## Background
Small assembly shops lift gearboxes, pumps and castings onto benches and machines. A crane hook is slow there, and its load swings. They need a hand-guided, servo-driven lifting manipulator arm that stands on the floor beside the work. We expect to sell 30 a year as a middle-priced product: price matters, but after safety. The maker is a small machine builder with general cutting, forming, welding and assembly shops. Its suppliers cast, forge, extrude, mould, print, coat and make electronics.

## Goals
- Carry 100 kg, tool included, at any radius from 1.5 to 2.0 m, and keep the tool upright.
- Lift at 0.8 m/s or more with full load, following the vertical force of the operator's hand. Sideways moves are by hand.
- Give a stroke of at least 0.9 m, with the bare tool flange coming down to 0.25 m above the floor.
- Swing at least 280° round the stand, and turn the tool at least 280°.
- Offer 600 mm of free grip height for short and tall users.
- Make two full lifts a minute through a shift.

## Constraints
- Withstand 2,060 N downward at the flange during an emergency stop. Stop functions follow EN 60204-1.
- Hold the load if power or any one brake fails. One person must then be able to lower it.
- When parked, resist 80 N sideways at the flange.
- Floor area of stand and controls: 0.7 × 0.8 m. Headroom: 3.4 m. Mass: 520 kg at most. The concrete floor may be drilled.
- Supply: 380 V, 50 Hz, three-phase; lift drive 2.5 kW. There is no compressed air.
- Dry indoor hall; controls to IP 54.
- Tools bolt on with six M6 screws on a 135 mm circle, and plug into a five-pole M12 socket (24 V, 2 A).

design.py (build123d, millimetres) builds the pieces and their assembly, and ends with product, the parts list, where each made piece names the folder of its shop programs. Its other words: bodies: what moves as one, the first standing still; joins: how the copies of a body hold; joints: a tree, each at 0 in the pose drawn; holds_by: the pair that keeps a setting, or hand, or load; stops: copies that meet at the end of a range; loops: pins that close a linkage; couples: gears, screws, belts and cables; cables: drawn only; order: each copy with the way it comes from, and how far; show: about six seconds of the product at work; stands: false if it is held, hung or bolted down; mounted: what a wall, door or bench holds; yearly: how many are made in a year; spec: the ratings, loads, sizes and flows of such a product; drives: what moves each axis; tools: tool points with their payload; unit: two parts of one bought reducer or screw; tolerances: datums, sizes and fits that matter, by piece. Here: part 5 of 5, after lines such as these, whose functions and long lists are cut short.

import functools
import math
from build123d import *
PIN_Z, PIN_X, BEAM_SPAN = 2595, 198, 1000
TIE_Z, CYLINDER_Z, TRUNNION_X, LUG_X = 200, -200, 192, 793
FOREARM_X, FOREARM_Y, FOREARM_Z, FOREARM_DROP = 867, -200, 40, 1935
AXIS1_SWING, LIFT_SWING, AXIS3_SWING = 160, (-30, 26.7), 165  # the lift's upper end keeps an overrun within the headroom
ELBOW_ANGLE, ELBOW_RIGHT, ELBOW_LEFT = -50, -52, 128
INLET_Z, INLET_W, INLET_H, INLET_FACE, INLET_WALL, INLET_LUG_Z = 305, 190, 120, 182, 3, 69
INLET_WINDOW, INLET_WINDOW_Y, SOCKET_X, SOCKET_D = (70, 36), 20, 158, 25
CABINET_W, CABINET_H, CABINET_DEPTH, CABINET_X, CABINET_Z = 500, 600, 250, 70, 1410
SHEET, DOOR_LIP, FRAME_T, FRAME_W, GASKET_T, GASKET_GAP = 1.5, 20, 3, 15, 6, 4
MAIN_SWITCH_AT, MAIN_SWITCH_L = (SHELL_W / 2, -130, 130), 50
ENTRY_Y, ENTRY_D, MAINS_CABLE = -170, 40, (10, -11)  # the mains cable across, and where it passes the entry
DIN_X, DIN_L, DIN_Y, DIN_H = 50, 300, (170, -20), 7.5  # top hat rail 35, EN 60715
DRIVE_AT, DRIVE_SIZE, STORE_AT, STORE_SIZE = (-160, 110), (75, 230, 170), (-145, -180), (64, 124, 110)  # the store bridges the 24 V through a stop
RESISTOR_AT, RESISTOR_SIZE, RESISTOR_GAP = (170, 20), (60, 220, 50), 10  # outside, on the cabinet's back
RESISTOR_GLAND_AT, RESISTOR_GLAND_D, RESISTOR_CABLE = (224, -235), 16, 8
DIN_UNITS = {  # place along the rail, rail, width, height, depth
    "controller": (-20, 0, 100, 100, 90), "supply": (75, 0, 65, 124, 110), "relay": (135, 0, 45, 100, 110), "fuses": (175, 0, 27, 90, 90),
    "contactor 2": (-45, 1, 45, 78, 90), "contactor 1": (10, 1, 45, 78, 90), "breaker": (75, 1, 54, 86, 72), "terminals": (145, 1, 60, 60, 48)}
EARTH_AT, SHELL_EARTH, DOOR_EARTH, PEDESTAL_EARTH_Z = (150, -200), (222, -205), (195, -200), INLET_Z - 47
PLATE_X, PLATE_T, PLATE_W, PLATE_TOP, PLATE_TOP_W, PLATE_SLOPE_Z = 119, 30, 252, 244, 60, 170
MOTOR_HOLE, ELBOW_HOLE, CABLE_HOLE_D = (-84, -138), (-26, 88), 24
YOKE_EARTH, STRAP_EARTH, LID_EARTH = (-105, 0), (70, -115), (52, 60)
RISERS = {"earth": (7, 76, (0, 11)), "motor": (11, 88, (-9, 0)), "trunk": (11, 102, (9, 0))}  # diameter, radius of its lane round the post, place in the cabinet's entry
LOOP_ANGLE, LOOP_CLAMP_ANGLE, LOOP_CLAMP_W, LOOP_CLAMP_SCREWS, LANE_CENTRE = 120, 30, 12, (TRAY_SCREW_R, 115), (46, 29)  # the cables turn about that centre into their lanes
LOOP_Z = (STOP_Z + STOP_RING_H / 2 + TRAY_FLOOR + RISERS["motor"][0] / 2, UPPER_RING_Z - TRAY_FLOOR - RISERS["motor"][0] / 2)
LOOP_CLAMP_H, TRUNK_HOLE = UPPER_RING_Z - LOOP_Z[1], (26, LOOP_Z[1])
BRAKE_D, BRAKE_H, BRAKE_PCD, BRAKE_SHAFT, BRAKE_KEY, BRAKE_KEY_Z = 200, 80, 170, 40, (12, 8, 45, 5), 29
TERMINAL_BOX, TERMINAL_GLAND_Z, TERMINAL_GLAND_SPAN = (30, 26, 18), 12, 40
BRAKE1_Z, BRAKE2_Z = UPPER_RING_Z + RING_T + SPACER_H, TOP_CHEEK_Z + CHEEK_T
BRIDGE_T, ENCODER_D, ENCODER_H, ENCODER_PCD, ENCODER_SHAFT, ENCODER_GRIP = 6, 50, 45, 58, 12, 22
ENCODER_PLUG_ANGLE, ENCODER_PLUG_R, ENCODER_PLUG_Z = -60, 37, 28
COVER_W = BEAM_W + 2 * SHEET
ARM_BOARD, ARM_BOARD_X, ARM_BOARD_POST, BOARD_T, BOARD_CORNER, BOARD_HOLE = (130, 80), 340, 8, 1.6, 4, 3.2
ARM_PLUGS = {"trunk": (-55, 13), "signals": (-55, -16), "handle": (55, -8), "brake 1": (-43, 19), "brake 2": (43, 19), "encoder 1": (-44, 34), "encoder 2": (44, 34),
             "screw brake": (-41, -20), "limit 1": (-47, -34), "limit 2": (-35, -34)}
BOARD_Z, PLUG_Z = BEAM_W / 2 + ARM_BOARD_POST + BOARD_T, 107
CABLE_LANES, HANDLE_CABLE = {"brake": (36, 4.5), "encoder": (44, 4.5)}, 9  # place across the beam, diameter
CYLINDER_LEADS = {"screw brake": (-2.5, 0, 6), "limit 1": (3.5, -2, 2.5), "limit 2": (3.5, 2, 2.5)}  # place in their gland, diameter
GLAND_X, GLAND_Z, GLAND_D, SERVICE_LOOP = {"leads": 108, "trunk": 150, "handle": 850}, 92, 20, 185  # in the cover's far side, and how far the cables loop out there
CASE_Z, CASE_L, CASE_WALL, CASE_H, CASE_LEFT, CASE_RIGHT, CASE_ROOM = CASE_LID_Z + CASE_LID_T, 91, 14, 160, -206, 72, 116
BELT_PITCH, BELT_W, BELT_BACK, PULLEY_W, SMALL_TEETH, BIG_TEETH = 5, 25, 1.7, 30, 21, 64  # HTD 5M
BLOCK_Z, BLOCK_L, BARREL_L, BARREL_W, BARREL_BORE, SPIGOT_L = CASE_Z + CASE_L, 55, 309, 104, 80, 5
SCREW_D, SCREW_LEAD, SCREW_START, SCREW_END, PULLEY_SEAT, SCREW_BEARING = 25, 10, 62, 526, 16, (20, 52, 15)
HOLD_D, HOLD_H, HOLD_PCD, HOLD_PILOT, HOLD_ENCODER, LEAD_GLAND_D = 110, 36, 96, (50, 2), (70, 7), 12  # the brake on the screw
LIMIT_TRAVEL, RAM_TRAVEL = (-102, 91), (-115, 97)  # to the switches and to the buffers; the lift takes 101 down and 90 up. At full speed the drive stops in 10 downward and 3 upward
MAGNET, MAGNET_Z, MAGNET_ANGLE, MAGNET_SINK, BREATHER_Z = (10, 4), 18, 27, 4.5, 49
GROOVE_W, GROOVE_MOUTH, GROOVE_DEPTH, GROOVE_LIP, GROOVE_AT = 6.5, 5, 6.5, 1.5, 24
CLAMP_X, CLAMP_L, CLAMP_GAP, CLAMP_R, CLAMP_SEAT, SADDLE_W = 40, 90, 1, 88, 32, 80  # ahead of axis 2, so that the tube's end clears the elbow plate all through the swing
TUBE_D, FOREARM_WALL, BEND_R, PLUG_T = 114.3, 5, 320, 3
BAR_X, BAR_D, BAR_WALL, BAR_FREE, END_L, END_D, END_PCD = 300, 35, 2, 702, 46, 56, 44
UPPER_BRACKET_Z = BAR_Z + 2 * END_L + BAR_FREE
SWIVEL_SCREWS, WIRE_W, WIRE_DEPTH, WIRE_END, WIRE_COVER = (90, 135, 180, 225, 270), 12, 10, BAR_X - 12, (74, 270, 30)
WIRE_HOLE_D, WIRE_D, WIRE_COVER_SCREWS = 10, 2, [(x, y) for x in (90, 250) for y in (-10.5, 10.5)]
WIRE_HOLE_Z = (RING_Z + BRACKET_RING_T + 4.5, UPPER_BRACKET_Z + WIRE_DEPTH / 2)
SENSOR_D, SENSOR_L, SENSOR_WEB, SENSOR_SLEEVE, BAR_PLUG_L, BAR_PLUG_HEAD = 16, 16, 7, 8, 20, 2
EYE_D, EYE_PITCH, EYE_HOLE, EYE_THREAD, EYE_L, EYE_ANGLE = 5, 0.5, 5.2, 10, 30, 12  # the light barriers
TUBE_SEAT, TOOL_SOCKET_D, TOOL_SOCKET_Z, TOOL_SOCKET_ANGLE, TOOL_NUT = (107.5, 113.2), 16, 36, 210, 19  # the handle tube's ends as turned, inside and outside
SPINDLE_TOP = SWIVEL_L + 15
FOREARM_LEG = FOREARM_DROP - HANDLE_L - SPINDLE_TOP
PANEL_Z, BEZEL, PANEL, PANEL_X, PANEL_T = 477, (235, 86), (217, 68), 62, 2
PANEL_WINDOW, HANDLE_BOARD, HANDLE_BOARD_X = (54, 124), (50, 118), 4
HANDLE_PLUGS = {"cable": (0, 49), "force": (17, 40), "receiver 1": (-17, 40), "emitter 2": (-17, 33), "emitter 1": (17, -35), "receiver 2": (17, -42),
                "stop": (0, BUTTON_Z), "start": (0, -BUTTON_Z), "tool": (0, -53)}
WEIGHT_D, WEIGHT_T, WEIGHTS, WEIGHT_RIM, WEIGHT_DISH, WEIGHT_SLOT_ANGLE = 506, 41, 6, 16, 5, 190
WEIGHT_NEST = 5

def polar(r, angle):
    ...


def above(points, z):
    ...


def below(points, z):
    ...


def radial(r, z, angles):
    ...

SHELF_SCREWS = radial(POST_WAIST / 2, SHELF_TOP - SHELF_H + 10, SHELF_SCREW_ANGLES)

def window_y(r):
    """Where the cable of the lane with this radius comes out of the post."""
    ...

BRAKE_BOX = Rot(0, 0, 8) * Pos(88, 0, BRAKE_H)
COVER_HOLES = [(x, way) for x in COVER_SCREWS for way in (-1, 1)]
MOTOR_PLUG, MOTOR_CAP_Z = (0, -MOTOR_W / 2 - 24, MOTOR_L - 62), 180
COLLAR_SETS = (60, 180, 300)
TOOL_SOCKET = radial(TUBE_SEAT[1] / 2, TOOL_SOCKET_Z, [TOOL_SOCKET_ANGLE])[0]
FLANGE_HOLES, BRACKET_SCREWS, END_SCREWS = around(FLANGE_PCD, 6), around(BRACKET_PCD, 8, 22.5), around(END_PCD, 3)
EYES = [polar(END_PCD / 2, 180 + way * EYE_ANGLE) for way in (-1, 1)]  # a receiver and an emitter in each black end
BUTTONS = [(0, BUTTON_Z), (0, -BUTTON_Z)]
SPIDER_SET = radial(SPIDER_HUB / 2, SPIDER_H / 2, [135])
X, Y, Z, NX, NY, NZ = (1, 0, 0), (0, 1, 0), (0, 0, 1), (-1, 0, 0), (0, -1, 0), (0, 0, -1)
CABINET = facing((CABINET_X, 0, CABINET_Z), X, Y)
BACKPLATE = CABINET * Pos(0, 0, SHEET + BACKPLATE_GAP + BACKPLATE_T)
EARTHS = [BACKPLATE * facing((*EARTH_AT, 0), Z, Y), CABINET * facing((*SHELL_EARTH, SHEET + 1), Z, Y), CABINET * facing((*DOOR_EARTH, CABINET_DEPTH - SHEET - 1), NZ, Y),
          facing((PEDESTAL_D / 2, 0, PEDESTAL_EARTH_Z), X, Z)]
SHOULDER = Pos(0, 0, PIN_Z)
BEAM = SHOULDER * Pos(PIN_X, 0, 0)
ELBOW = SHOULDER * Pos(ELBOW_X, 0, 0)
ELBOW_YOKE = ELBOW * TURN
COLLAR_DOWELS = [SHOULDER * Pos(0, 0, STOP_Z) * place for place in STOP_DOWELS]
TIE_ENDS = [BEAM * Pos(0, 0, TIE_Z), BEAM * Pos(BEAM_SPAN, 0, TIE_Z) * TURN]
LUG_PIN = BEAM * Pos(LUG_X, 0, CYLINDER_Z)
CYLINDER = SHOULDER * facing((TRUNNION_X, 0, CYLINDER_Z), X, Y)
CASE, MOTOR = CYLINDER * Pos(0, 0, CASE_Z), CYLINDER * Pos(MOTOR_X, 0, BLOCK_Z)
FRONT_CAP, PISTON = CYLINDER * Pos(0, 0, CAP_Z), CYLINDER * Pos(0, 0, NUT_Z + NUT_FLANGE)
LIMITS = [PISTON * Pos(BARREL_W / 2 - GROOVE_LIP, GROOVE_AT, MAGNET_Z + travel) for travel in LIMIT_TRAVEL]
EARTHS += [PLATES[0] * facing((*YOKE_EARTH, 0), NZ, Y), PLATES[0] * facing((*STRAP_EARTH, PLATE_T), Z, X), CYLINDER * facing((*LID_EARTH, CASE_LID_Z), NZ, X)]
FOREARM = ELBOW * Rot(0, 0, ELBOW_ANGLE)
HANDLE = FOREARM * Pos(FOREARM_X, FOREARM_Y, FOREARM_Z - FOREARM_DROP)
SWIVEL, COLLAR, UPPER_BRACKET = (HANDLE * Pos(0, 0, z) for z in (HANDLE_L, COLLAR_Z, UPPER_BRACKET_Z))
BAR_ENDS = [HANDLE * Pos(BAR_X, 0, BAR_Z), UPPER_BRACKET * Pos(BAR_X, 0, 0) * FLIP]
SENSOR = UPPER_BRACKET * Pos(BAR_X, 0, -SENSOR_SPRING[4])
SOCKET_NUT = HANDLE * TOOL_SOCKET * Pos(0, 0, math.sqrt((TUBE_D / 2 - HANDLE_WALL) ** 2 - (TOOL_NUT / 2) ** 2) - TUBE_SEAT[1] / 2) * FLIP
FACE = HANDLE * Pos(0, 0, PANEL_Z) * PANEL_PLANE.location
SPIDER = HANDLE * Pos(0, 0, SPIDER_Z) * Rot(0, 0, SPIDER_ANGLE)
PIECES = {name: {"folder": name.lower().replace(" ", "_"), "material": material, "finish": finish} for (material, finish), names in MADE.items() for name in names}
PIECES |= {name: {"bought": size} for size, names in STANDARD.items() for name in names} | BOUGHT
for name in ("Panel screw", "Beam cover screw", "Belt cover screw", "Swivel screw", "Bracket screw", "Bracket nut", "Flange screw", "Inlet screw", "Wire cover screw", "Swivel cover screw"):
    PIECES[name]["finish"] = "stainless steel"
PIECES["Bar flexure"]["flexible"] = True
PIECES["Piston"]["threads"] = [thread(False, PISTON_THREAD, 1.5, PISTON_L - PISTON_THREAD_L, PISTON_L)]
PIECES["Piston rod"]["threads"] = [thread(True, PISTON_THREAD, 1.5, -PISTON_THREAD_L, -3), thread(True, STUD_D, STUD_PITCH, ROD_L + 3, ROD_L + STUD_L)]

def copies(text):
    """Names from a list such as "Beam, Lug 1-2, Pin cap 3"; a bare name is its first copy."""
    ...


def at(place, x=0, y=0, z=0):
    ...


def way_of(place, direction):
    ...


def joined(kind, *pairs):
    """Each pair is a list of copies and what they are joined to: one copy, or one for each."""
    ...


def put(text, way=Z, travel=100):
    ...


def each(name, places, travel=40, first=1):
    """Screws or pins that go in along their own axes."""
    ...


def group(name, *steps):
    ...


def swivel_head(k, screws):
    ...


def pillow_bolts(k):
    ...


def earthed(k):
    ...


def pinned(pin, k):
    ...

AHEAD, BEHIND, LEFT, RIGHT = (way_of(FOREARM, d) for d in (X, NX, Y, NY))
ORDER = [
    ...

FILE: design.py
    put("Post grease ring", Z, 540), put("Lower cone, Lower cup", Z, 540), put("Lower ring plate", Z, 540), put("Lower seal", Z, 520), put("Stop collar", Z, 400), *each("Collar dowel", COLLAR_DOWELS),
    put("Cable tray 1", Z, 200), put("Tray screw 1-2", Z, 20), put("Post stub", Z, 30), put("Stub screw 1-8"), put("Yoke brace 1-2", X), put("Brace foot screw 1-2", NZ, 60),
    group("upper ring", put("Upper ring plate"), put("Cable tray 2", NZ), put("Tray screw 3-4", NZ), put("Loop clamp 1", NZ), put("Loop clamp 2", NZ), put("Loop clamp screw 1-2", NZ)),

    group("yoke", put("Shoulder plate"), put("Stop tongue", NX), put("Stop pad 1", NY), put("Stop pad 2", Y), *earthed(5), *earthed(6),
          put("Tie fork 1, Trunnion block 1, Trunnion ring 1", X), put("Trunnion block 2, Trunnion ring 2", X), put("Fork screw 1-4, Trunnion screw 1-4", NX, 60), put("Grommet 1-2", X),
          put("@upper ring", NX), put("Yoke screw 1-6", X, 60), put("Yoke dowel 1-2", X, 60)),
    put("@yoke", Z, 600), put("Yoke screw 7-10, Brace screw 1-2", X, 60), put("Yoke dowel 3-4", X, 60), put("Upper seal", Z, 180), put("Upper cone, Upper cup", Z, 170), put("Post nut", Z, 140),
    {"put": ["Cable shelf-1"], "path": [[8.5, 0, 0], [0, 220, 0]]}, *each("Shelf screw", SHELF_SCREWS),
    put("Brake spacer", Z, 140), put("Brake key 1", X, 15), *swivel_head(1, "Shoulder brake screw"),

    *[group(f"lug {k}", put(f"Lug {k}"), put(f"Lug spacer {k}", way)) for k, way in ((1, Y), (2, NY))],
    group("cover", put("Beam cover"), put("Lead gland, Trunk gland, Handle gland", Y, 20), put("Gland nut 1-3", NY, 20)),
    group("beam", put("Beam"), put("Beam bulkhead 1", NX), put("Beam bulkhead 2", X), put("Beam shaft 1-2", Y, 200), put("@lug 1", NZ), put("@lug 2", NZ), put("Lug web", X),
          *[put(f"Pillow block {k}, Pillow ring {k}", way, 70) for k, way in ((1, Y), (2, NY), (3, NY), (4, Y))],
          put("Pillow cover 1, Pillow cover 4", Y, 30), put("Pillow cover 2-3", NY, 30), put("Board spacer 1-4"), put("Arm board"), put("Arm board screw 1-4"),
          put("Cable block 1-2"), put("@cover"),
          *[put(f"Beam cover screw {k + 1}", (0, way, 0), 20) for k, (_, way) in enumerate(COVER_HOLES)]),
    put("@beam", X), *pillow_bolts(0),

    group("elbow plate", put("Elbow plate"), put("Tie fork 2", NX), put("Fork screw 5-8", X, 60), put("Handle grommet 1", X)),
    group("elbow", put("Elbow shaft"), put("Lower deck", NZ), put("Hub screw 1-6", NZ), put("Saddle"), put("Saddle screw 1-4", NZ),
          put("Upper deck", Z, 180), put("Hub screw 7-12, Saddle screw 5-8"),
          put("Hub dowel 1-3, Saddle dowel 1-2", NZ), put("Hub dowel 4-6, Saddle dowel 3-4", Z, 180),  # into holes that are only now drilled and reamed
          put("Support washer 1", NZ), put("Elbow grease ring 1", NZ), put("Elbow cone 1, Elbow cup 1", NZ), put("Bottom cheek", NZ), put("Elbow shim", NZ), put("Bearing cap", NZ), put("Bearing cap screw 1-6", NZ),
          put("Support washer 2", Z, 160), put("Elbow grease ring 2", Z, 160), put("Elbow cone 2, Elbow cup 2", Z, 160), put("Top cheek", Z, 160), put("Stop sleeve 1-2", NZ, 30), put("Stop screw 1-2", NZ, 55),
          put("@elbow plate", NX), put("Yoke screw 11-18", NX, 60), put("Yoke dowel 5-8", NX, 60), put("Brake key 2", AHEAD, 15), *swivel_head(2, "Elbow brake screw")),
    put("@elbow", X), *pillow_bolts(1),
    group("tie rod", put("Tie tube"), put("Tie end 1", NX), put("Tie end 2", X), put("Jam nut 1", NX), put("Jam nut 2", X), put("Rod end 1, Rod end ball 1", NX), put("Rod end 2, Rod end ball 2", X)),
    put("@tie rod"), *pinned("Tie pin 1", 1), *pinned("Tie pin 2", 2),

    group("ram", put("Ball screw, Ball nut"), put("Piston", X, 200), put("Ball nut screw 1-6", NX, 40), {"put": ["Guide ring-1"], "in_place": "wound"}, put("Piston key 1", Y, 15), put("Piston key 2", NY, 15),
          *each("Piston magnet", [PISTON * radial(0, 0, [MAGNET_ANGLE])[0]], 15), put("Piston rod", X, 150)),
    group("front cap", put("Front cap"), put("Rod bush", X), put("Rod wiper", X), put("Front buffer", NX)),
    group("winder", put("Winding stub"), put("Winding key", Y, 15)),
    group("motor", put("Motor housing, Motor stator, Motor brake, Motor encoder, Motor rotor"), put("Motor key", Y, 15), put("Motor pulley", NX), put("Pulley screw 2", NY, 20), put("@winder", NX), put("Winding set screw", NY, 20)),
    group("belt lid", put("Belt lid"), put("Cylinder eye", NX), put("Eye screw 1-4", NX), *earthed(7), put("Winding plug", NX, 20),
          put("Screw brake, Screw brake rotor, Screw encoder, Release lever", X), put("Screw brake screw 1-3", X)),
    group("lead cover", put("Lead cover"), put("Brake gland", Y, 20), put("Brake gland nut", NY, 20)),
    group("cylinder", put("Bearing block"), put("Breather", Y, 20), put("Rear buffer", X), *[put(f"Screw bearing inner {k}, Screw bearing outer {k}", NX) for k in (3, 2, 1)],
          put("@ram", X, 120), put("Screw nut", NX), put("Barrel", X, 580), put("Grease plug", NZ, 20), put("Belt housing", NX, 140), put("Barrel screw 1-4", NX, 170), put("Limit switch 1-2", X, 320), put("Switch screw 1-2", Y, 15),
          put("@front cap", X, 270), put("Front cap screw 1-4", X, 60), put("Screw key 1", Y, 15), put("Screw pulley", NX), put("Pulley screw 1", NY, 220), put("Screw key 2", Y, 15), put("@motor", X),
          put("Nut strip 1-2", NX, 100), put("Motor screw 1-4", X, 220), {"put": ["Belt-1"], "in_place": "wound"}, put("Draw screw 1-2", NY, 30),
          put("Lid dowel 1-2", NX, 30), put("@belt lid", NX), put("Lid screw 1-8", NX), put("Belt cover", NY), put("@lead cover", Y), put("Belt cover screw 1-4", NY), put("Belt cover screw 5-8", Y),
          put("Release handle", Y, 40), put("Jam nut 3", X), put("Rod end 3, Rod end ball 3", X)),
    put("@cylinder", NZ, 200), put("Trunnion shaft", NY, 220), put("Eye set screw", NZ, 30), put("Trunnion cover 1", Y, 30), put("Trunnion cover 2", NY, 30), *pinned("Lug pin", 3),

    group("forearm", put("Forearm"), put("Spindle", NZ), put("Tube plug", BEHIND)), put("@forearm", RIGHT), put("Clamp cap", RIGHT), put("Clamp screw 1-6", RIGHT), put("Handle grommet 2", LEFT, 40),
    group("collar", put("Collar"), put("Stop pin", NZ)), put("@collar", NZ, 170), *each("Collar set screw", [COLLAR * p for p in radial(0, 0, COLLAR_SETS)]),
    group("swivel housing", put("Swivel housing"),  # it stands on the press table, and the ram bears on the outer rings only
          put("Swivel bearing inner 1, Swivel bearing outer 1", NZ), put("Swivel bearing inner 2, Swivel bearing outer 2"),
          put("Stop buffer 1-2"), put("Swivel cover", BEHIND, 20), put("Swivel cover screw 1-2", BEHIND, 20)),
    put("@swivel housing", NZ, 140), put("Spindle nut 1", NZ), put("Spindle nut 2", NZ), put("Cord grip", NZ),
    *[group(f"nose {k}", put(name), put(f"Hand sensor {k}, Hand emitter {k}", way, 40)) for k, name, way in ((1, "Bar nose", Z), (2, "Sensor nose", NZ))],
    group("bar", put("Handle bar"), put("Bar plug 1"), put("Bar plug 2", NZ), put("@nose 1", NZ), *[put(f"Bar flexure {k}", NZ) for k in (3, 2, 1)], put("Flexure screw", NZ), put("Bar end 1", NZ),
          put("@nose 2"), put("Stop washer"), put("Bar shim"), *[put(f"Bar flexure {k}") for k in (6, 5, 4)], put("Sensor link"), put("Force sensor"), put("Bar end 2"), put("Sensor sleeve"), put("Sensor spring 1")),
    group("panel face", put("Panel face"), put("Stop button, Stop button cap", AHEAD), put("Start button, Start button cap", AHEAD), put("Button nut 1-2", BEHIND)),
    group("bezel", put("Bezel"), put("Handle board", BEHIND), put("Handle board screw 1-4", BEHIND)),
    group("handle", put("Handle tube"), put("Bracket ring", NZ), put("Tool flange", NZ), put("Lower bracket", Z, 850), *each("Bracket screw", below(BRACKET_SCREWS, 0), 25), put("Bracket nut 1-8", Z, 15),
          *each("Tool socket", [HANDLE * TOOL_SOCKET]), {"put": ["Tool socket nut-1"], "path": [[30 * v for v in way_of(SOCKET_NUT, Z)], [0, 0, -70]]},
          put("@bar"), put("Lower end screw 1-3", NZ), put("Upper bracket"), put("Sensor spring 2"), put("Sensor washer"), put("Upper end screw 1-3, Sensor screw"),
          *[{"put": [name], "path": [[15 * v for v in BEHIND], [0, 0, up]]} for name, up in (("Wire grommet-1", -90), ("Wire grommet-2", 40))],  # the five leads are laid now, down to the panel's window
          *[{"put": [name], "path": [[0, 0, -20], [200 * v for v in LEFT]]} for name in copies("Wire cover, Lower wire cover")], put("Wire cover screw 1-8", NZ, 30)),
    put("@handle", NZ), *each("Swivel screw", [SWIVEL * p for p in radial(0, 0, SWIVEL_SCREWS)]),
    put("@bezel", AHEAD), put("@panel face", AHEAD), put("Panel screw 1-4", AHEAD),  # all leads are plugged into the board in front of the window
    group("spider", put("Spider hub"), put("Spider rib 1-4")),
    group("hanger", put("Hanger rod"), put("Hanger disc 1"), put("Hanger screw 1")),
    put("@hanger", NZ), put("Flange screw 1-6", NZ, 520), *each("Flange nut", above(FLANGE_HOLES, 0), 15), put("@spider", NZ, 320), put("Hanger disc 2", NZ), put("Hanger screw 2", NZ),
    *[{"put": [name], "path": [[0, 0, 2 * WEIGHT_NEST], [-300 * v for v in way_of(HANDLE * Rot(0, 0, WEIGHT_SLOT_ANGLE), X)]],
       "aside": {copy: [0, 0, 3 * WEIGHT_NEST] for copy in copies("Spider hub, Spider rib 1-4")}} for name in copies("Test weight 1-6")],
    *each("Spider set screw", [SPIDER * SPIDER_SET[0]]),
]


def cable(d, *runs, finish="black rubber"):
    """Each run lies on one body: (body, place, corners ...), straight between its bends. A corner may give its radius. Between two runs the cable hangs free."""
    through = []
    for body, place, *corners in runs:
        spots = [Vector(at(place, *corner[:3])) for corner in corners]
        ways = [(b - a).normalized() for a, b in zip(spots, spots[1:])]
        points = [(spots[0], ways[0])]
        for spot, corner, before, after in zip(spots[1:], corners[1:], ways, ways[1:]):
            reach = (corner[3] if len(corner) > 3 else 3.2 * d) * math.tan(math.radians(before.get_angle(after)) / 2)
            points += [(spot - before * reach, before), (spot + after * reach, after)]
        points.append((spots[-1], ways[-1]))
        through += [[body, [round(v, 2) for v in spot], [round(v, 4) for v in way]] for k, (spot, way) in enumerate(points) if k == 0 or (spot - points[k - 1][0]).length > 1]
    return {"d": d, "finish": finish, "through": through}


def terminal(unit, side, along=0, depth=30):
    """A spot in the cabinet on a unit's top (1) or bottom (-1)."""
    if unit in DIN_UNITS:
        x, rail, _, height, _ = DIN_UNITS[unit]
        return x + along, DIN_Y[rail] + side * height / 2, depth
    (x, y), size = (DRIVE_AT, DRIVE_SIZE) if unit == "drive" else (STORE_AT, STORE_SIZE)
    return x + along, y + side * size[1] / 2, depth


def wire(d, start, end, level, colour="black"):
    """From terminal to terminal in the cabinet, across at that level."""
    return cable(d, ("column", BACKPLATE, start, (start[0], level, start[2]), (end[0], level, end[2]), end), finish=colour + " plastic")


def switch_wire(start, step):
    x, y, z = at(BACKPLATE.inverse() * CABINET, *MAIN_SWITCH_AT)
    return cable(6, ("column", BACKPLATE, start, (start[0], y + step, start[2]), (start[0], y + step, z), (x - SHEET - MAIN_SWITCH_L, y + step, z)), finish="black plastic")


def lane_corner(r, start, end, z):
    """The corner that takes a cable round the post from one angle to the other."""
    return *polar(r / math.cos(math.radians(end - start) / 2), (start + end) / 2), z, r


def rolling_bend(r):
    """The half circle, wrapped round the post, in which a cable climbs from the lower tray to the upper one."""
    bend, runs = (LOOP_Z[1] - LOOP_Z[0]) / 2, []
    for along, up in (polar(bend, angle) for angle in (-90, -45, 0, 45)):
        place = SHOULDER * Rot(0, 0, LOOP_ANGLE + math.degrees(along / r)) * Pos(r, 0, LOOP_Z[0] + bend + up)
        runs.append(("shoulder", place, (0, 0, 0), (0, -up / 100, along / 100)))
    return runs


def riser(name, end, level, x, *onward):
    """From a terminal through the nipple, up the column at x, out of the post's window, along its lane in the lower tray, and back along the upper one through the clamp."""
    (d, r, (side, entry)), (low, high) = RISERS[name], LOOP_Z
    joins, turn = math.degrees(math.atan2(*LANE_CENTRE[::-1])), r - math.hypot(*LANE_CENTRE)
    inside = [at(SHOULDER.inverse() * BACKPLATE, *spot) for spot in (end, (end[0], level, end[2]), (end[0] / 2, level, end[2]), (side, ENTRY_Y + entry, end[2]))]
    out = (LANE_CENTRE[0] + turn * math.tan(math.radians(joins + 90) / 2), window_y(r), low, turn)
    return cable(d, ("column", SHOULDER, *inside, (x, side, inside[-1][2]), (x, window_y(r), low), out, lane_corner(r, joins, LOOP_ANGLE / 2, low), (*polar(r, LOOP_ANGLE / 2), low)),
                 *rolling_bend(r), ("shoulder", SHOULDER, (*polar(r, LOOP_ANGLE), high), lane_corner(r, LOOP_CLAMP_ANGLE, LOOP_ANGLE, high), *onward[0]), *onward[1:],
                 finish="#8fb830 plastic" if name == "earth" else "black rubber")


def from_board(plug, y, way):
    """Up from a plug on the arm board, and along under the cover at y to its rear (-1) or front (1)."""
    x, plug_y = ARM_BOARD_X + ARM_PLUGS[plug][0], ARM_PLUGS[plug][1]
    return (x, plug_y, BOARD_Z), (x, plug_y, PLUG_Z), (x + way * 50, plug_y, PLUG_Z), (x + way * 110, y, PLUG_Z)


def through_gland(plug, gland, way, place, reach):
    """From an upright plug on the arm board out through a gland in the cover's far side."""
    x, y = ARM_BOARD_X + ARM_PLUGS[plug][0], ARM_PLUGS[plug][1]
    out, z = GLAND_X[gland] + place[0], GLAND_Z - place[1]
    return (x, y, BOARD_Z), (x, y, PLUG_Z), (x + way * 45, y, PLUG_Z, 40), (out, y, z), (out, reach, z)


def from_edge(plug, way):
    """Level out of a lying socket in the arm board's rear (-1) or front (1) edge; the plug takes the first 20."""
    return [(ARM_BOARD_X + way * (ARM_BOARD[0] / 2 + out), ARM_PLUGS[plug][1], BOARD_Z + 5) for out in (0, 30)]


def edge_to_gland(plug, way):
    return *from_edge(plug, way), (GLAND_X[plug], ARM_PLUGS[plug][1], GLAND_Z), (GLAND_X[plug], SERVICE_LOOP, GLAND_Z, 48)


def swivel_leads(k, z):
    """Out of the cover's end, in a loop beside the beam's pin, over the far slope of a yoke's plate, and up the side of the brake whose foot is at z."""
    way, yoke, body = (-1, SHOULDER, "shoulder") if k == 0 else (1, ELBOW_YOKE, "elbow")
    front, top, box, plug_z = PLATE_X + PLATE_T + 5, z + BRAKE_H + 18, at(BRAKE_BOX, 0, -way * TERMINAL_GLAND_SPAN / 2, z + TERMINAL_GLAND_Z), z + BRAKE_H + BRIDGE_T + ENCODER_PLUG_Z
    leads = []
    for lane, x, y, over, ends in (("brake", 56, 64, 228, [(box[0] - 2, -way * 64, top), (box[0], -42 * way, top), box]),
                                   ("encoder", 62, 76, 219, [(box[0] - 2, -way * 76, plug_z), *[(*polar(r, ENCODER_PLUG_ANGLE), plug_z) for r in (75, ENCODER_PLUG_R)]])):
        lane_y, d = CABLE_LANES[lane]
        turn, loop = BEAM_SPAN / 2 + way * (BEAM_SPAN / 2 - x), -way * (200 - y)
        side = (front + 18, loop, 148), (front, loop, 150), (front, -way * y, 150), (front, -way * y, over), (box[0] + 2, -way * y, over)
        leads.append(cable(d, ("beam", BEAM, *from_board(f"{lane} {k + 1}", lane_y, way), (turn, lane_y, PLUG_Z), (turn, 80, PLUG_Z)), (body, yoke, *side, *ends)))
    return leads


def cylinder_lead(plug, reach, *corners):
    """Up the far side to the beam's cover. Beam and cylinder swing side by side, so that it hardly moves."""
    *place, d = CYLINDER_LEADS[plug]
    *inside, (x, y, z) = through_gland(plug, "leads", -1, place, reach)
    return cable(d, ("cylinder", CYLINDER, *corners, (reach, 70, corners[-1][2])), ("beam", BEAM, (x, y, z - 60), (x, y, z), *reversed(inside)))


def limit_lead(k):
    z, out, start = at(CYLINDER.inverse() * LIMITS[k])[2] - 15, CASE_RIGHT + 10 + 4 * k, BARREL_W / 2 - GROOVE_LIP - 2
    return cylinder_lead(f"limit {k + 1}", 132 - 4 * k, (start, GROOVE_AT, z), (start, GROOVE_AT, z - 10), (out, GROOVE_AT, z - 40), (out, GROOVE_AT, 110 + 4 * k), (132 - 4 * k, GROOVE_AT, 110 + 4 * k))


def to_handle_board(plug, x):
    """Inside the handle tube at x, into a plug."""
    y, z = HANDLE_PLUGS[plug][0], PANEL_Z + HANDLE_PLUGS[plug][1]
    return (x, y, z), (HANDLE_BOARD_X + BOARD_T, y, z)


def sensor_lead(plug, x, side, *start):
    """From a black end along the groove in its bracket, in through the tube's grommet, and past the bezel's posts."""
    upper, ends = HANDLE_PLUGS[plug][1] > 0, to_handle_board(plug, x)
    way, groove = 1 if upper else -1, WIRE_HOLE_Z[upper]
    lane = [(x, math.copysign(10, ends[0][1]), z) for z in (groove - way * 120, ends[0][2] + way * 9)]
    return cable(WIRE_D, ("handle", HANDLE, *start, (*start[-1][:2], groove), (BAR_X - 60, side, groove), (x, side, groove), (x, side, groove - way * 50), *lane, *ends))


def barrier_lead(plug, x, end, k):
    tail = at(HANDLE.inverse() * BAR_ENDS[end], *EYES[k], END_L - EYE_L)
    return sensor_lead(plug, x, math.copysign(2.2, tail[1]), tail)


def at_lug(k, place, height=3):
    """Along an earth lug's tail to its end, measured from that place."""
    return [at(place.inverse() * EARTHS[k], x, 0, height) for x in (30, 16)]


def earth_wire(k, *corners):
    return cable(3, ("column", BACKPLATE, *corners, *at_lug(k, BACKPLATE)), finish="#8fb830 plastic")


MAINS_Y = ENTRY_Y + MAINS_CABLE[1]
PLUG = at(SHOULDER.inverse() * MOTOR, *MOTOR_PLUG)

# Electrics
# 3 x 380 V 50 Hz, 4 A at 2.5 kW: inlet, 5 x 1.5 mm2 cable, terminals, main switch, C10 breaker, contactors 1 and 2 in series, servo drive (6 A, 18 A peak). Earth goes from the terminals
#   to the drive and to a lug each on backplate, shell, door and shoulder plate (6 mm2), and from the inlet to the pedestal. The hybrid cable earths the motor, and a strap the cylinder.
# 24 V 20 A: power supply behind the breaker, held up for 1 s by the buffer module. The branch breaker shares it out: 4 A for controller (0.6 A), safety relay and contactor coils (0.5 A) and
#   the drive's logic and brake output (1.5 A); 4 A for the trunk's logic and tool (2.5 A); 10 A, through the fourth poles of both contactors, for the brake rail (7.7 A).
# Lift motor (4.5 A, 8 A at the drive's limit), its brake and its encoder: servo drive, by one hybrid cable (4 x 1.5, 2 x 0.75 and a screened pair).
#   The resistor, outside the cabinet, takes what lowering feeds back (90 W at two full strokes a minute). Hybrid cable, trunk and earth wire are of energy-chain grade.
# Trunk: terminals to arm board. Five cores of 1 mm2, two each for brake rail and ground and one for 24 V, end in a screw plug for 12 A and 2.5 mm2 a pole; the RS-485 pair and four stop, two start and two limit wires
#   in 0.25 mm2 end in a Micro-Fit plug. Both plugs, and the handle cable's, lie level.
# Brakes 1 and 2 (3.2 A each, fused at 4 A) and the screw's brake (1.3 A, fused at 2 A), all closed without current: from the brake rail, by a MOSFET with a quick clamp each on the arm board.
# Encoders 1 and 2 and the screw's: 24 V and RS-485 from the arm board. When the screw's and the motor's disagree, the belt has failed, and the screw's brake closes.
# Both limit switches: through the arm board and the trunk straight to the drive's limit inputs.
# Handle cable (24 V 2.2 A, RS-485, stop and start wires): arm board to handle board. Force sensor: by coaxial cable to its charge amplifier, which is zeroed while no hand is on the bar.
#   Two light barriers, one shining up and one down along the whole bar, must both be broken by a hand, and both come clear between grips.
# Tool socket: 24 V 2 A, a release output, a part-gripped input and an input for a button on the tool. That button, or the green one by its second contact, asks for release,
#   which the controller grants once the motor's torque shows that the load is set down. The press that resets the safety relay releases nothing.
# Stop button: two break contacts, looped through both boards to the safety relay; a stop of category 1, EN 60204-1. The instant contacts make the drive ramp down at 2.5 m/s2, 0.4 s from
#   full speed, with 0.6 to 1.4 times the load's weight. After 0.5 s come STO and the motor's brake, and after 0.8 s both contactors drop, and with them the other three brakes.
#   The relay resets only by the start button, in series with the contactors' mirror contacts, and reports to the controller.
# Loss of mains starts the same stop, on the buffer module: going down the drive ramps on what the load feeds back, and going up the arm's weight slows it at 0.75 g.
#   If the drive or the trunk fails, one brake stops the lift alone, with 2.1 times the weight at most, and the other closes at standstill. Without power the lift is wound by hand.
# The cabinet's 115 W of losses leave through 1.1 m2 of wall at 19 K, without a fan.
CABLES = [
    cable(MAINS_CABLE[0], ("column", Pos(), (SOCKET_X, INLET_W / 2 - 12, INLET_Z), (SOCKET_X, INLET_WINDOW_Y, INLET_Z), (-12, INLET_WINDOW_Y, INLET_Z), (-12, 0, CABINET_Z + MAINS_Y),
                           *[at(BACKPLATE, *spot) for spot in ((0, MAINS_Y, 40), (terminal("terminals", -1)[0], MAINS_Y, 40), terminal("terminals", -1, 0, 40))])),
    earth_wire(0, terminal("terminals", -1, 5, 14), (EARTH_AT[0], EARTH_AT[1] + 60, 14)),
    earth_wire(1, terminal("terminals", -1, 27, 12), (172, -75, 12), (SHELL_EARTH[0], -100, 12), (SHELL_EARTH[0], SHELL_EARTH[1] + 60, 12)),
    earth_wire(2, terminal("terminals", -1, 28, 34), (173, -70, 34), (DOOR_EARTH[0], -80, 60), (DOOR_EARTH[0], -70, 200), (DOOR_EARTH[0], DOOR_EARTH[1] + 60, 220)),
    earth_wire(3, *[at(BACKPLATE.inverse(), SOCKET_X, y, INLET_Z - 9) for y in (INLET_W / 2 - 12, 14)]),
    wire(3, terminal("terminals", -1, -10, 14), terminal("drive", -1, 32, 14), -85, "#8fb830"),
    switch_wire(terminal("terminals", -1, -20), -12), switch_wire(terminal("breaker", -1), 12),
    wire(6, terminal("breaker", 1, -10), terminal("contactor 1", 1), 48),
    wire(6, terminal("contactor 1", -1, 0, 50), terminal("contactor 2", -1, 0, 50), -85),
    wire(6, terminal("contactor 2", -1, -12, 70), terminal("drive", -1, 20, 70), -85),
    cable(RESISTOR_CABLE, ("column", BACKPLATE, terminal("drive", -1, 0, 28), (DRIVE_AT[0], -60, 28), (-95, -60, 28), (-95, RESISTOR_GLAND_AT[1], 28), (*RESISTOR_GLAND_AT, 28), (*RESISTOR_GLAND_AT, -70),
                           (RESISTOR_AT[0], -170, -55), (RESISTOR_AT[0], RESISTOR_AT[1] - RESISTOR_SIZE[1] / 2, -55))),
    cable(5, ("column", BACKPLATE, terminal("supply", -1, -25, 85), (terminal("supply", -1, -25)[0], 90, 85), (-90, 90, 85), (-90, -100, 85), (STORE_AT[0], -100, 85), terminal("store", 1, 0, 85)), finish="blue plastic"),
    cable(5, ("column", BACKPLATE, terminal("breaker", 1, 12), terminal("supply", -1, 12)), finish="black plastic"),
    wire(5, terminal("supply", 1, 20, 12), terminal("fuses", 1, 0, 12), 252, "blue"),
    wire(4, terminal("fuses", 1, 6, 42), terminal("controller", 1, 20, 42), 250, "blue"),
    wire(4, terminal("fuses", 1, -6), terminal("relay", 1), 240, "blue"),
    wire(4, terminal("fuses", 1, 0, 64), terminal("drive", 1, 0, 64), 255, "blue"),
    wire(5, terminal("fuses", -1, 6, 26), terminal("terminals", 1, -20, 26), 70, "blue"),
    wire(5, terminal("controller", 1, -30), terminal("drive", 1, 20), 250, "green"),
    wire(4, terminal("relay", 1, 0, 80), terminal("drive", 1, -15, 80), 255, "yellow"),
    wire(4, terminal("controller", -1, 20, 16), terminal("terminals", 1, 15, 16), 85, "#7040a0"),
    cable(4, ("column", BACKPLATE, terminal("terminals", 1, -5), terminal("relay", -1, 5)), finish="yellow plastic"),
    wire(4, terminal("relay", -1, -5, 62), terminal("contactor 1", 1, 12, 62), 80, "blue"),
    wire(4, terminal("relay", -1, 5, 70), terminal("contactor 2", 1, 12, 70), 60, "blue"),
    wire(3, terminal("relay", 1, 0, 55), terminal("controller", 1, 35, 55), 245, "yellow"),
    wire(3, terminal("fuses", -1, -6, 52), terminal("contactor 1", 1, -14, 52), 70, "red"),
    wire(3, terminal("contactor 1", -1, 14, 34), terminal("contactor 2", -1, 14, 34), -95, "red"),
    wire(3, terminal("contactor 2", 1, -12, 20), terminal("terminals", 1, -27, 20), 62, "red"),
    wire(4, terminal("terminals", -1, -27, 18), terminal("drive", -1, -20, 44), -72, "#7040a0"),
    riser("earth", terminal("terminals", -1, 12, 26), -105, 10, [lane_corner(RISERS["earth"][1], 0, LOOP_CLAMP_ANGLE, LOOP_Z[1]), (RISERS["earth"][1], YOKE_EARTH[0], LOOP_Z[1]),
                                                                (RISERS["earth"][1], YOKE_EARTH[0], 80), *at_lug(4, SHOULDER, 4.5)]),
    cable(4.5, ("shoulder", SHOULDER, *reversed(at_lug(5, SHOULDER)), (152, 150, STRAP_EARTH[1], 20), (175, 150, STRAP_EARTH[1])), ("cylinder", CYLINDER, *at_lug(6, CYLINDER)), finish="#8fb830 plastic"),
    riser("motor", terminal("drive", -1, 0, 140), -100, -3,
          [lane_corner(RISERS["motor"][1], 0, LOOP_CLAMP_ANGLE, LOOP_Z[1]), (RISERS["motor"][1], MOTOR_HOLE[0], LOOP_Z[1]), (RISERS["motor"][1], MOTOR_HOLE[0], 70), (108, MOTOR_HOLE[0], 0), (108, MOTOR_HOLE[0], -48),
           (82, MOTOR_HOLE[0], -92), (82, *MOTOR_HOLE), (186, *MOTOR_HOLE), (206, -164, -140), (214, -168, -190)],
          ("cylinder", SHOULDER, (218, PLUG[1] - 32, -250), (222, PLUG[1] - 10, -333, 65), (345, PLUG[1], -333, 90), (420, *PLUG[1:], 90), PLUG)),
    riser("trunk", terminal("terminals", -1, 20), -120, -16, [(103, *TRUNK_HOLE), (184, *TRUNK_HOLE), (184, 100, TRUNK_HOLE[1])],
          ("beam", BEAM, (100, SERVICE_LOOP, GLAND_Z + 4), *reversed(edge_to_gland("trunk", -1)))),
    cable(6, ("beam", BEAM, *from_edge("signals", -1), *[(GLAND_X["trunk"], y, GLAND_Z) for y in (ARM_PLUGS["signals"][1], COVER_W / 2 - 6)])),  # the trunk's signal cores, which leave its jacket inside the gland
    *swivel_leads(0, BRAKE1_Z), *swivel_leads(1, BRAKE2_Z), limit_lead(0), limit_lead(1),
    cylinder_lead("screw brake", 130, *[(x, 0, CASE_Z + HOLD_H + HOLD_ENCODER[1] / 2) for x in (HOLD_ENCODER[0] / 2, 130)]),
    cable(HANDLE_CABLE, ("beam", BEAM, *edge_to_gland("handle", 1), (BEAM_SPAN - 100, SERVICE_LOOP, GLAND_Z)),
          ("elbow", ELBOW, (-178, 100, ELBOW_HOLE[1]), *[(x, -ELBOW_HOLE[0], ELBOW_HOLE[1]) for x in (-178, -72)], (-40, 58, 78), (0, 58, 72)),
          ("forearm", FOREARM, (42, 42, 56), (CLAMP_X + CLAMP_L / 2 - 5, 0, 50, 60), (CLAMP_X + CLAMP_L / 2, -60, FOREARM_Z), (CLAMP_X + CLAMP_L / 2, FOREARM_Y, FOREARM_Z), (FOREARM_X, FOREARM_Y, FOREARM_Z, BEND_R),
           (FOREARM_X, FOREARM_Y, FOREARM_Z - FOREARM_LEG - SPINDLE_TOP)),
          ("handle", HANDLE, (0, 0, UPPER_BRACKET_Z), (0, 0, UPPER_BRACKET_Z - 80), (38, 0, PANEL_Z + 140), *to_handle_board("cable", 38))),
    sensor_lead("force", 24, 0, *[at(HANDLE.inverse() * SENSOR, -x, 0, -SENSOR_L / 2) for x in (SENSOR_D / 2 - 1, 15)]),
    barrier_lead("receiver 1", 20, 1, 0), barrier_lead("emitter 2", 28, 1, 1), barrier_lead("receiver 2", 32, 0, 0), barrier_lead("emitter 1", 36, 0, 1),
    cable(5, ("handle", HANDLE, *reversed(to_handle_board("tool", 24)), (24, 0, TOOL_SOCKET_Z + 200), (0, 0, TOOL_SOCKET_Z), at(TOOL_SOCKET, z=-12))),
    *[cable(3, ("handle", FACE, (x, y, -30), (x, y, HANDLE_BOARD_X + BOARD_T - PANEL_X))) for x, y in BUTTONS],
]

# The motor's rated 2.5 kW at 3500 rpm, through the belt and the 10 lead at 90%: 11.8 kN on the rod, 200 from the beam's pin. At standstill it holds a sixth more.
MOTOR_TORQUE, MOTOR_LIMIT = 2500 / (3500 * math.pi / 30), 13.3
THRUST = MOTOR_TORQUE * BIG_TEETH / SMALL_TEETH * 2 * math.pi * 0.9 / (SCREW_LEAD / 1000)
LIFT_TORQUE = round(THRUST * -CYLINDER_Z / 1000, -1)

product = {
    "name": "Servo lifting manipulator, 100 kg, on a column",
    "yearly": 30,
    "pieces": PIECES,
    "bodies": {
        "column": copies("Base plate, Post, Post stub"),
        "shoulder": copies("Lower cup, Lower seal, Upper seal, Upper cup, Lower ring plate, Upper ring plate, Shoulder plate, Yoke brace 1-2, Brace foot screw 1-2, Brace screw 1-2, Yoke screw 1-10, Yoke dowel 1-4, "
                           "Stop tongue, Stop pad 1-2, Tie fork, Fork screw 1-4, Brake spacer, Brake magnet, Brake armature, Brake coil, Encoder bridge, Shoulder brake screw 1-3, Encoder, "
                           "Encoder tether, Cable tray 2, Tray screw 3-4, Loop clamp 1-2, Loop clamp screw 1-2, Earth lug 5-6, Earth washer 5-6, Earth screw 2-3, "
                           "Encoder screw 1-3, Pillow block 1-2, Pillow cover 1-2, Pillow washer 1-4, Pillow bolt 1-4, Rod end ball, Tie pin, Pin cap, Pin screw, Trunnion block 1-2, Trunnion cover 1-2, Trunnion screw 1-4, Grommet 1-2"),
        "beam": copies("Beam, Beam bulkhead 1-2, Beam shaft 1-2, Lug 1-2, Lug web, Pillow ring 1-4, Beam cover, Beam cover screw 1-6, Arm board, Board spacer 1-4, Arm board screw 1-4, Rod end ball 3, Lug pin, "
                       "Lug spacer 1-2, Pin cap 3, Pin screw 3, Cable block 1-2, Lead gland, Trunk gland, Handle gland, Gland nut 1-3"),
        "tie rod": copies("Tie tube, Tie end 1-2, Rod end 1-2, Jam nut 1-2"),
        "cylinder": copies("Trunnion ring 1-2, Trunnion shaft, Cylinder eye, Eye set screw, Eye screw 1-4, Belt lid, Lid screw 1-8, Belt housing, Belt cover, Belt cover screw 1-8, Bearing block, "
                           "Barrel, Barrel screw 1-4, Front cap, Front cap screw 1-4, Rod bush, Rod wiper, Rear buffer, Front buffer, Limit switch 1-2, Switch screw 1-2, Screw bearing outer 1-3, Belt, "
                           "Motor housing, Motor stator, Motor brake, Motor encoder, Motor screw 1-4, Nut strip 1-2, Breather, Draw screw 1-2, Grease plug, "
                           "Screw brake, Screw encoder, Screw brake screw 1-3, Lead cover, Brake gland, Brake gland nut, Earth lug 7, Earth washer 7, Earth screw 4, "
                           "Lid dowel 1-2, Winding plug, Release lever, Release handle"),
        "ram": copies("Piston rod, Piston, Ball nut, Ball nut screw 1-6, Guide ring, Piston key 1-2, Piston magnet, Rod end 3, Jam nut 3"),
        "screw": copies("Ball screw, Screw bearing inner 1-3, Screw nut, Screw pulley, Screw key 1-2, Pulley screw, Screw brake rotor"),
        "rotor": copies("Motor rotor, Motor pulley, Motor key, Pulley screw 2, Winding stub, Winding key, Winding set screw"),
        "elbow": copies("Elbow plate, Top cheek, Bottom cheek, Bearing cap, Bearing cap screw 1-6, Elbow cup 1-2, Yoke screw 11-18, Yoke dowel 5-8, Stop sleeve 1-2, Stop screw 1-2, Elbow shim, Tie fork 2, "
                        "Fork screw 5-8, Brake magnet 2, Brake armature 2, Brake coil 2, Encoder bridge 2, Elbow brake screw 1-3, Encoder 2, Encoder screw 4-6, Pillow block 3-4, Pillow cover 3-4, "
                        "Pillow washer 5-8, Pillow bolt 5-8, Rod end ball 2, Tie pin 2, Pin cap 2, Pin screw 2, Handle grommet 1, Encoder tether 2"),
        "forearm": copies("Forearm, Elbow shaft, Elbow cone 1-2, Elbow grease ring 1-2, Support washer 1-2, Brake rotor 2, Brake key 2, Brake circlip 2, Hub dowel 1-6, Saddle dowel 1-4, "
                          "Encoder hub 2, Encoder set screw 2, Lower deck, Upper deck, Hub screw 1-12, "
                          "Saddle screw 1-8, Saddle, Clamp cap, Clamp screw 1-6, Tube plug, Spindle, Collar, Collar set screw 1-3, Stop pin, Swivel bearing inner 1-2, Spindle nut 1-2, Handle grommet 2"),

        "handle": copies("Handle tube, Swivel housing, Swivel bearing outer 1-2, Swivel screw 1-5, Tool flange, Bracket ring, Lower bracket, Bracket screw 1-8, Upper bracket, Wire cover, "
                         "Wire cover screw 1-8, Wire grommet 1-2, Bar end 1-2, Lower end screw 1-3, Upper end screw 1-3, Handle bar, Bar plug 1-2, Force sensor, Sensor screw, Hand sensor 1-2, Bezel, Panel face, "
                         "Lower wire cover, Swivel cover, Swivel cover screw 1-2, Hand emitter 1-2, Stop washer, Bar shim, Sensor spring 1-2, Sensor sleeve, Sensor washer, "
                         "Bar flexure 1-6, Bar nose, Sensor nose, Flexure screw, Sensor link, Bracket nut 1-8, Stop buffer 1-2, Cord grip, Tool socket, Tool socket nut, "
                         "Panel screw 1-4, Stop button, Stop button cap, Start button, Start button cap, Button nut 1-2, Handle board, Handle board screw 1-4, Hanger disc 1-2, Hanger rod, "
                         "Hanger screw 1-2, Flange screw 1-6, Flange nut 1-6, Spider hub, Spider rib 1-4, Spider set screw, Test weight 1-6"),
    },
    "joins": [
        # MAG fillet welds, and a full butt weld from post to column, ground at its toes; TIG on the cabinet
        *joined("weld", ("Pedestal", "Base plate"), ("Pedestal lid", "Pedestal"), ("Column, Gusset 1-3", "Pedestal lid"), ("Gusset 1-3, Cabinet rail 1-2, Post", "Column"), ("Lug spacer 1-2", "Lug 1-2"),
                ("Stop tongue", "Shoulder plate"), ("Earth stud 1", "Cabinet shell"), ("Earth stud 2", "Door"),
                ("Cabinet roof 1-2, Door frame", "Cabinet shell"), ("Beam bulkhead 1-2, Beam shaft 1-2, Lug 1-2, Lug web", "Beam"), ("Lug 1-2", "Lug web"), ("Tie end 1-2", "Tie tube"), ("Spindle", "Forearm"),
                ("Tool flange, Bracket ring", "Handle tube"), ("Spider rib 1-4", "Spider hub")),
        # Dowels, seals and clinch parts bring their own oversize, and have their nominal size here
        *joined("press", ("Lower cone", "Post"), ("Lower cup, Lower seal, Yoke dowel 3-4", "Lower ring plate"), ("Upper cup, Upper seal, Yoke dowel 1-2", "Upper ring plate"),
                ("Yoke dowel 5-6, Elbow cup 2", "Top cheek"), ("Yoke dowel 7-8", "Bottom cheek"), ("Elbow cone 1-2, Hub dowel 1-6", "Elbow shaft"), ("Saddle dowel 1-4", "Saddle"), ("Collar dowel 1-2", "Post"),
                ("Hub dowel 1-3, Saddle dowel 1-2", "Lower deck"), ("Hub dowel 4-6, Saddle dowel 3-4", "Upper deck"), ("Lid dowel 1-2", "Belt housing"),
                ("Rod bush, Rod wiper", "Front cap"),
                ("Tube plug", "Forearm"), ("Stop pin", "Collar"), ("Swivel bearing outer 1-2", "Swivel housing"),
                ("Cable nipple", "Backplate"), ("Window grommet", "Post"), ("Grommet 1-2", "Shoulder plate"),
                ("Handle grommet 1", "Elbow plate"), ("Handle grommet 2", "Saddle"), ("Wire grommet 1-2", "Handle tube"), ("Cord grip", "Swivel housing"), ("Collar dowel 1-2", "Stop collar"),
                ("Shell stud 1-4, Resistor stud 1-2", "Cabinet shell"), ("Door stud 1-4", "Door"), ("Lock nut", "Door frame"), ("Backplate nut 1-9", "Backplate")),
        *joined("glue", ("Door gasket", "Door"), ("Rear buffer", "Bearing block"), ("Front buffer", "Front cap"), ("Piston magnet", "Piston"), ("Bar plug 1-2", "Handle bar"), ("Cable block 1-2", "Beam"),
                ("Stop pad 1-2", "Stop tongue"), ("Stop buffer 1-2", "Swivel housing")),
        *joined("clamp", ("Forearm", "Clamp cap")),
        *joined("snap", ("Controller, Power supply, Safety relay, Branch breaker", "Top hat rail 1"), ("Contactor 1-2, Main breaker, Terminal strip", "Top hat rail 2"),
                ("Pillow cover 1-4", "Pillow block 1-4"), ("Trunnion cover 1-2", "Trunnion block 1-2")),
        *joined("rests", ("Test weight 1-6", "Hanger disc 2, Test weight 1-5")),
    ],
    "joints": [
        {"name": "axis 1", "type": "hinge", "on": "column", "moves": "shoulder", "at": at(SHOULDER), "axis": Z, "range": [-AXIS1_SWING, AXIS1_SWING], "holds_by": ["Brake rotor-1", "Brake magnet-1"]},
        # The lift's range is that of the bare flange; over the hanger and its weights the controller stops it 11 down, at the floor
        {"name": "lift", "type": "hinge", "on": "shoulder", "moves": "beam", "at": at(BEAM), "axis": NY, "range": list(LIFT_SWING)},
        {"name": "elbow pin", "type": "hinge", "on": "beam", "moves": "elbow", "at": at(BEAM, BEAM_SPAN), "axis": Y},
        {"name": "tie pin", "type": "hinge", "on": "shoulder", "moves": "tie rod", "at": at(TIE_ENDS[0]), "axis": NY},
        {"name": "trunnion", "type": "hinge", "on": "shoulder", "moves": "cylinder", "at": at(CYLINDER), "axis": NY},
        {"name": "ram", "type": "slide", "on": "cylinder", "moves": "ram", "at": at(PISTON), "axis": X, "range": list(RAM_TRAVEL)},
        {"name": "screw", "type": "hinge", "on": "cylinder", "moves": "screw", "at": at(CYLINDER, z=BLOCK_Z), "axis": X},
        {"name": "motor", "type": "hinge", "on": "cylinder", "moves": "rotor", "at": at(MOTOR), "axis": X},
        {"name": "axis 2", "type": "hinge", "on": "elbow", "moves": "forearm", "at": at(ELBOW), "axis": Z, "range": [ELBOW_RIGHT - ELBOW_ANGLE, ELBOW_LEFT - ELBOW_ANGLE],
         "holds_by": ["Brake rotor-2", "Brake magnet-2"]},
        {"name": "axis 3", "type": "hinge", "on": "forearm", "moves": "handle", "at": at(COLLAR), "axis": Z, "range": [-AXIS3_SWING, AXIS3_SWING], "holds_by": "hand"},
    ],
    "loops": [{"between": ["tie rod", "elbow"], "at": at(TIE_ENDS[1]), "axis": Y}, {"between": ["ram", "beam"], "at": at(LUG_PIN), "axis": Y}],
    "couples": [{"follows": "screw", "drive": "ram", "ratio": -360 / SCREW_LEAD, "between": ["Ball screw-1", "Ball nut-1"], "unit": True},
                {"follows": "motor", "drive": "screw", "between": ["Motor pulley-1", "Screw pulley-1"], "belt": "Belt-1"}],
    "stops": [*[{"joint": "axis 1", "at": way * AXIS1_SWING, "between": [pad, "Stop collar-1"]} for way, pad in zip((-1, 1), copies("Stop pad 1-2"))],
              {"joint": "axis 2", "at": ELBOW_RIGHT - ELBOW_ANGLE, "between": ["Upper deck-1", "Stop sleeve-1"]},
              {"joint": "axis 2", "at": ELBOW_LEFT - ELBOW_ANGLE, "between": ["Upper deck-1", "Stop sleeve-2"]},
              *[{"joint": "axis 3", "at": way * AXIS3_SWING, "between": [buffer, "Stop pin-1"]} for way, buffer in zip((1, -1), copies("Stop buffer 1-2"))]],
    "drives": [{"joint": "lift", "by": ["Motor stator-1", "Motor rotor-1"], "rated": LIFT_TORQUE, "peak": round(LIFT_TORQUE * MOTOR_LIMIT / MOTOR_TORQUE, -2), "speed": 55, "brake": True}],
    "tools": [{"on": "Tool flange-1", "at": at(HANDLE), "payload_kg": 100}],
    "tolerances": {"together": [[deck, piece] for deck in ("Upper deck", "Lower deck") for piece in ("Elbow shaft", "Saddle")]},
    "cables": CABLES,
    "order": ORDER,
    "show": [{"move": {"lift": 26}, "seconds": 1.2}, {"move": {"axis 1": -60, "axis 2": 100, "axis 3": -120}, "seconds": 1.8}, {"move": {"lift": -9}, "seconds": 1.2},
             {"move": {"lift": 19, "axis 1": 30, "axis 2": 30, "axis 3": 90}, "seconds": 1.8}, {"move": {"lift": 0, "axis 1": 0, "axis 2": 0, "axis 3": 0}, "seconds": 1.2}],
    "stands": False,
    "mounted": copies("Base plate, Anchor 1-6"),
    # IP 54 is the cabinet's alone; the arm is for dry rooms
    "spec": {"grams": 436000, "volts": 380, "watts": 2500, "ip": 54, "mates": [["Tool flange-1", "PCD 135"]],
             "loads": [{"on": "Tool flange-1", "newtons": 2060, "way": list(NZ), "at": at(HANDLE)}]},  # 2.1 times the payload: one brake stops it from full speed
}
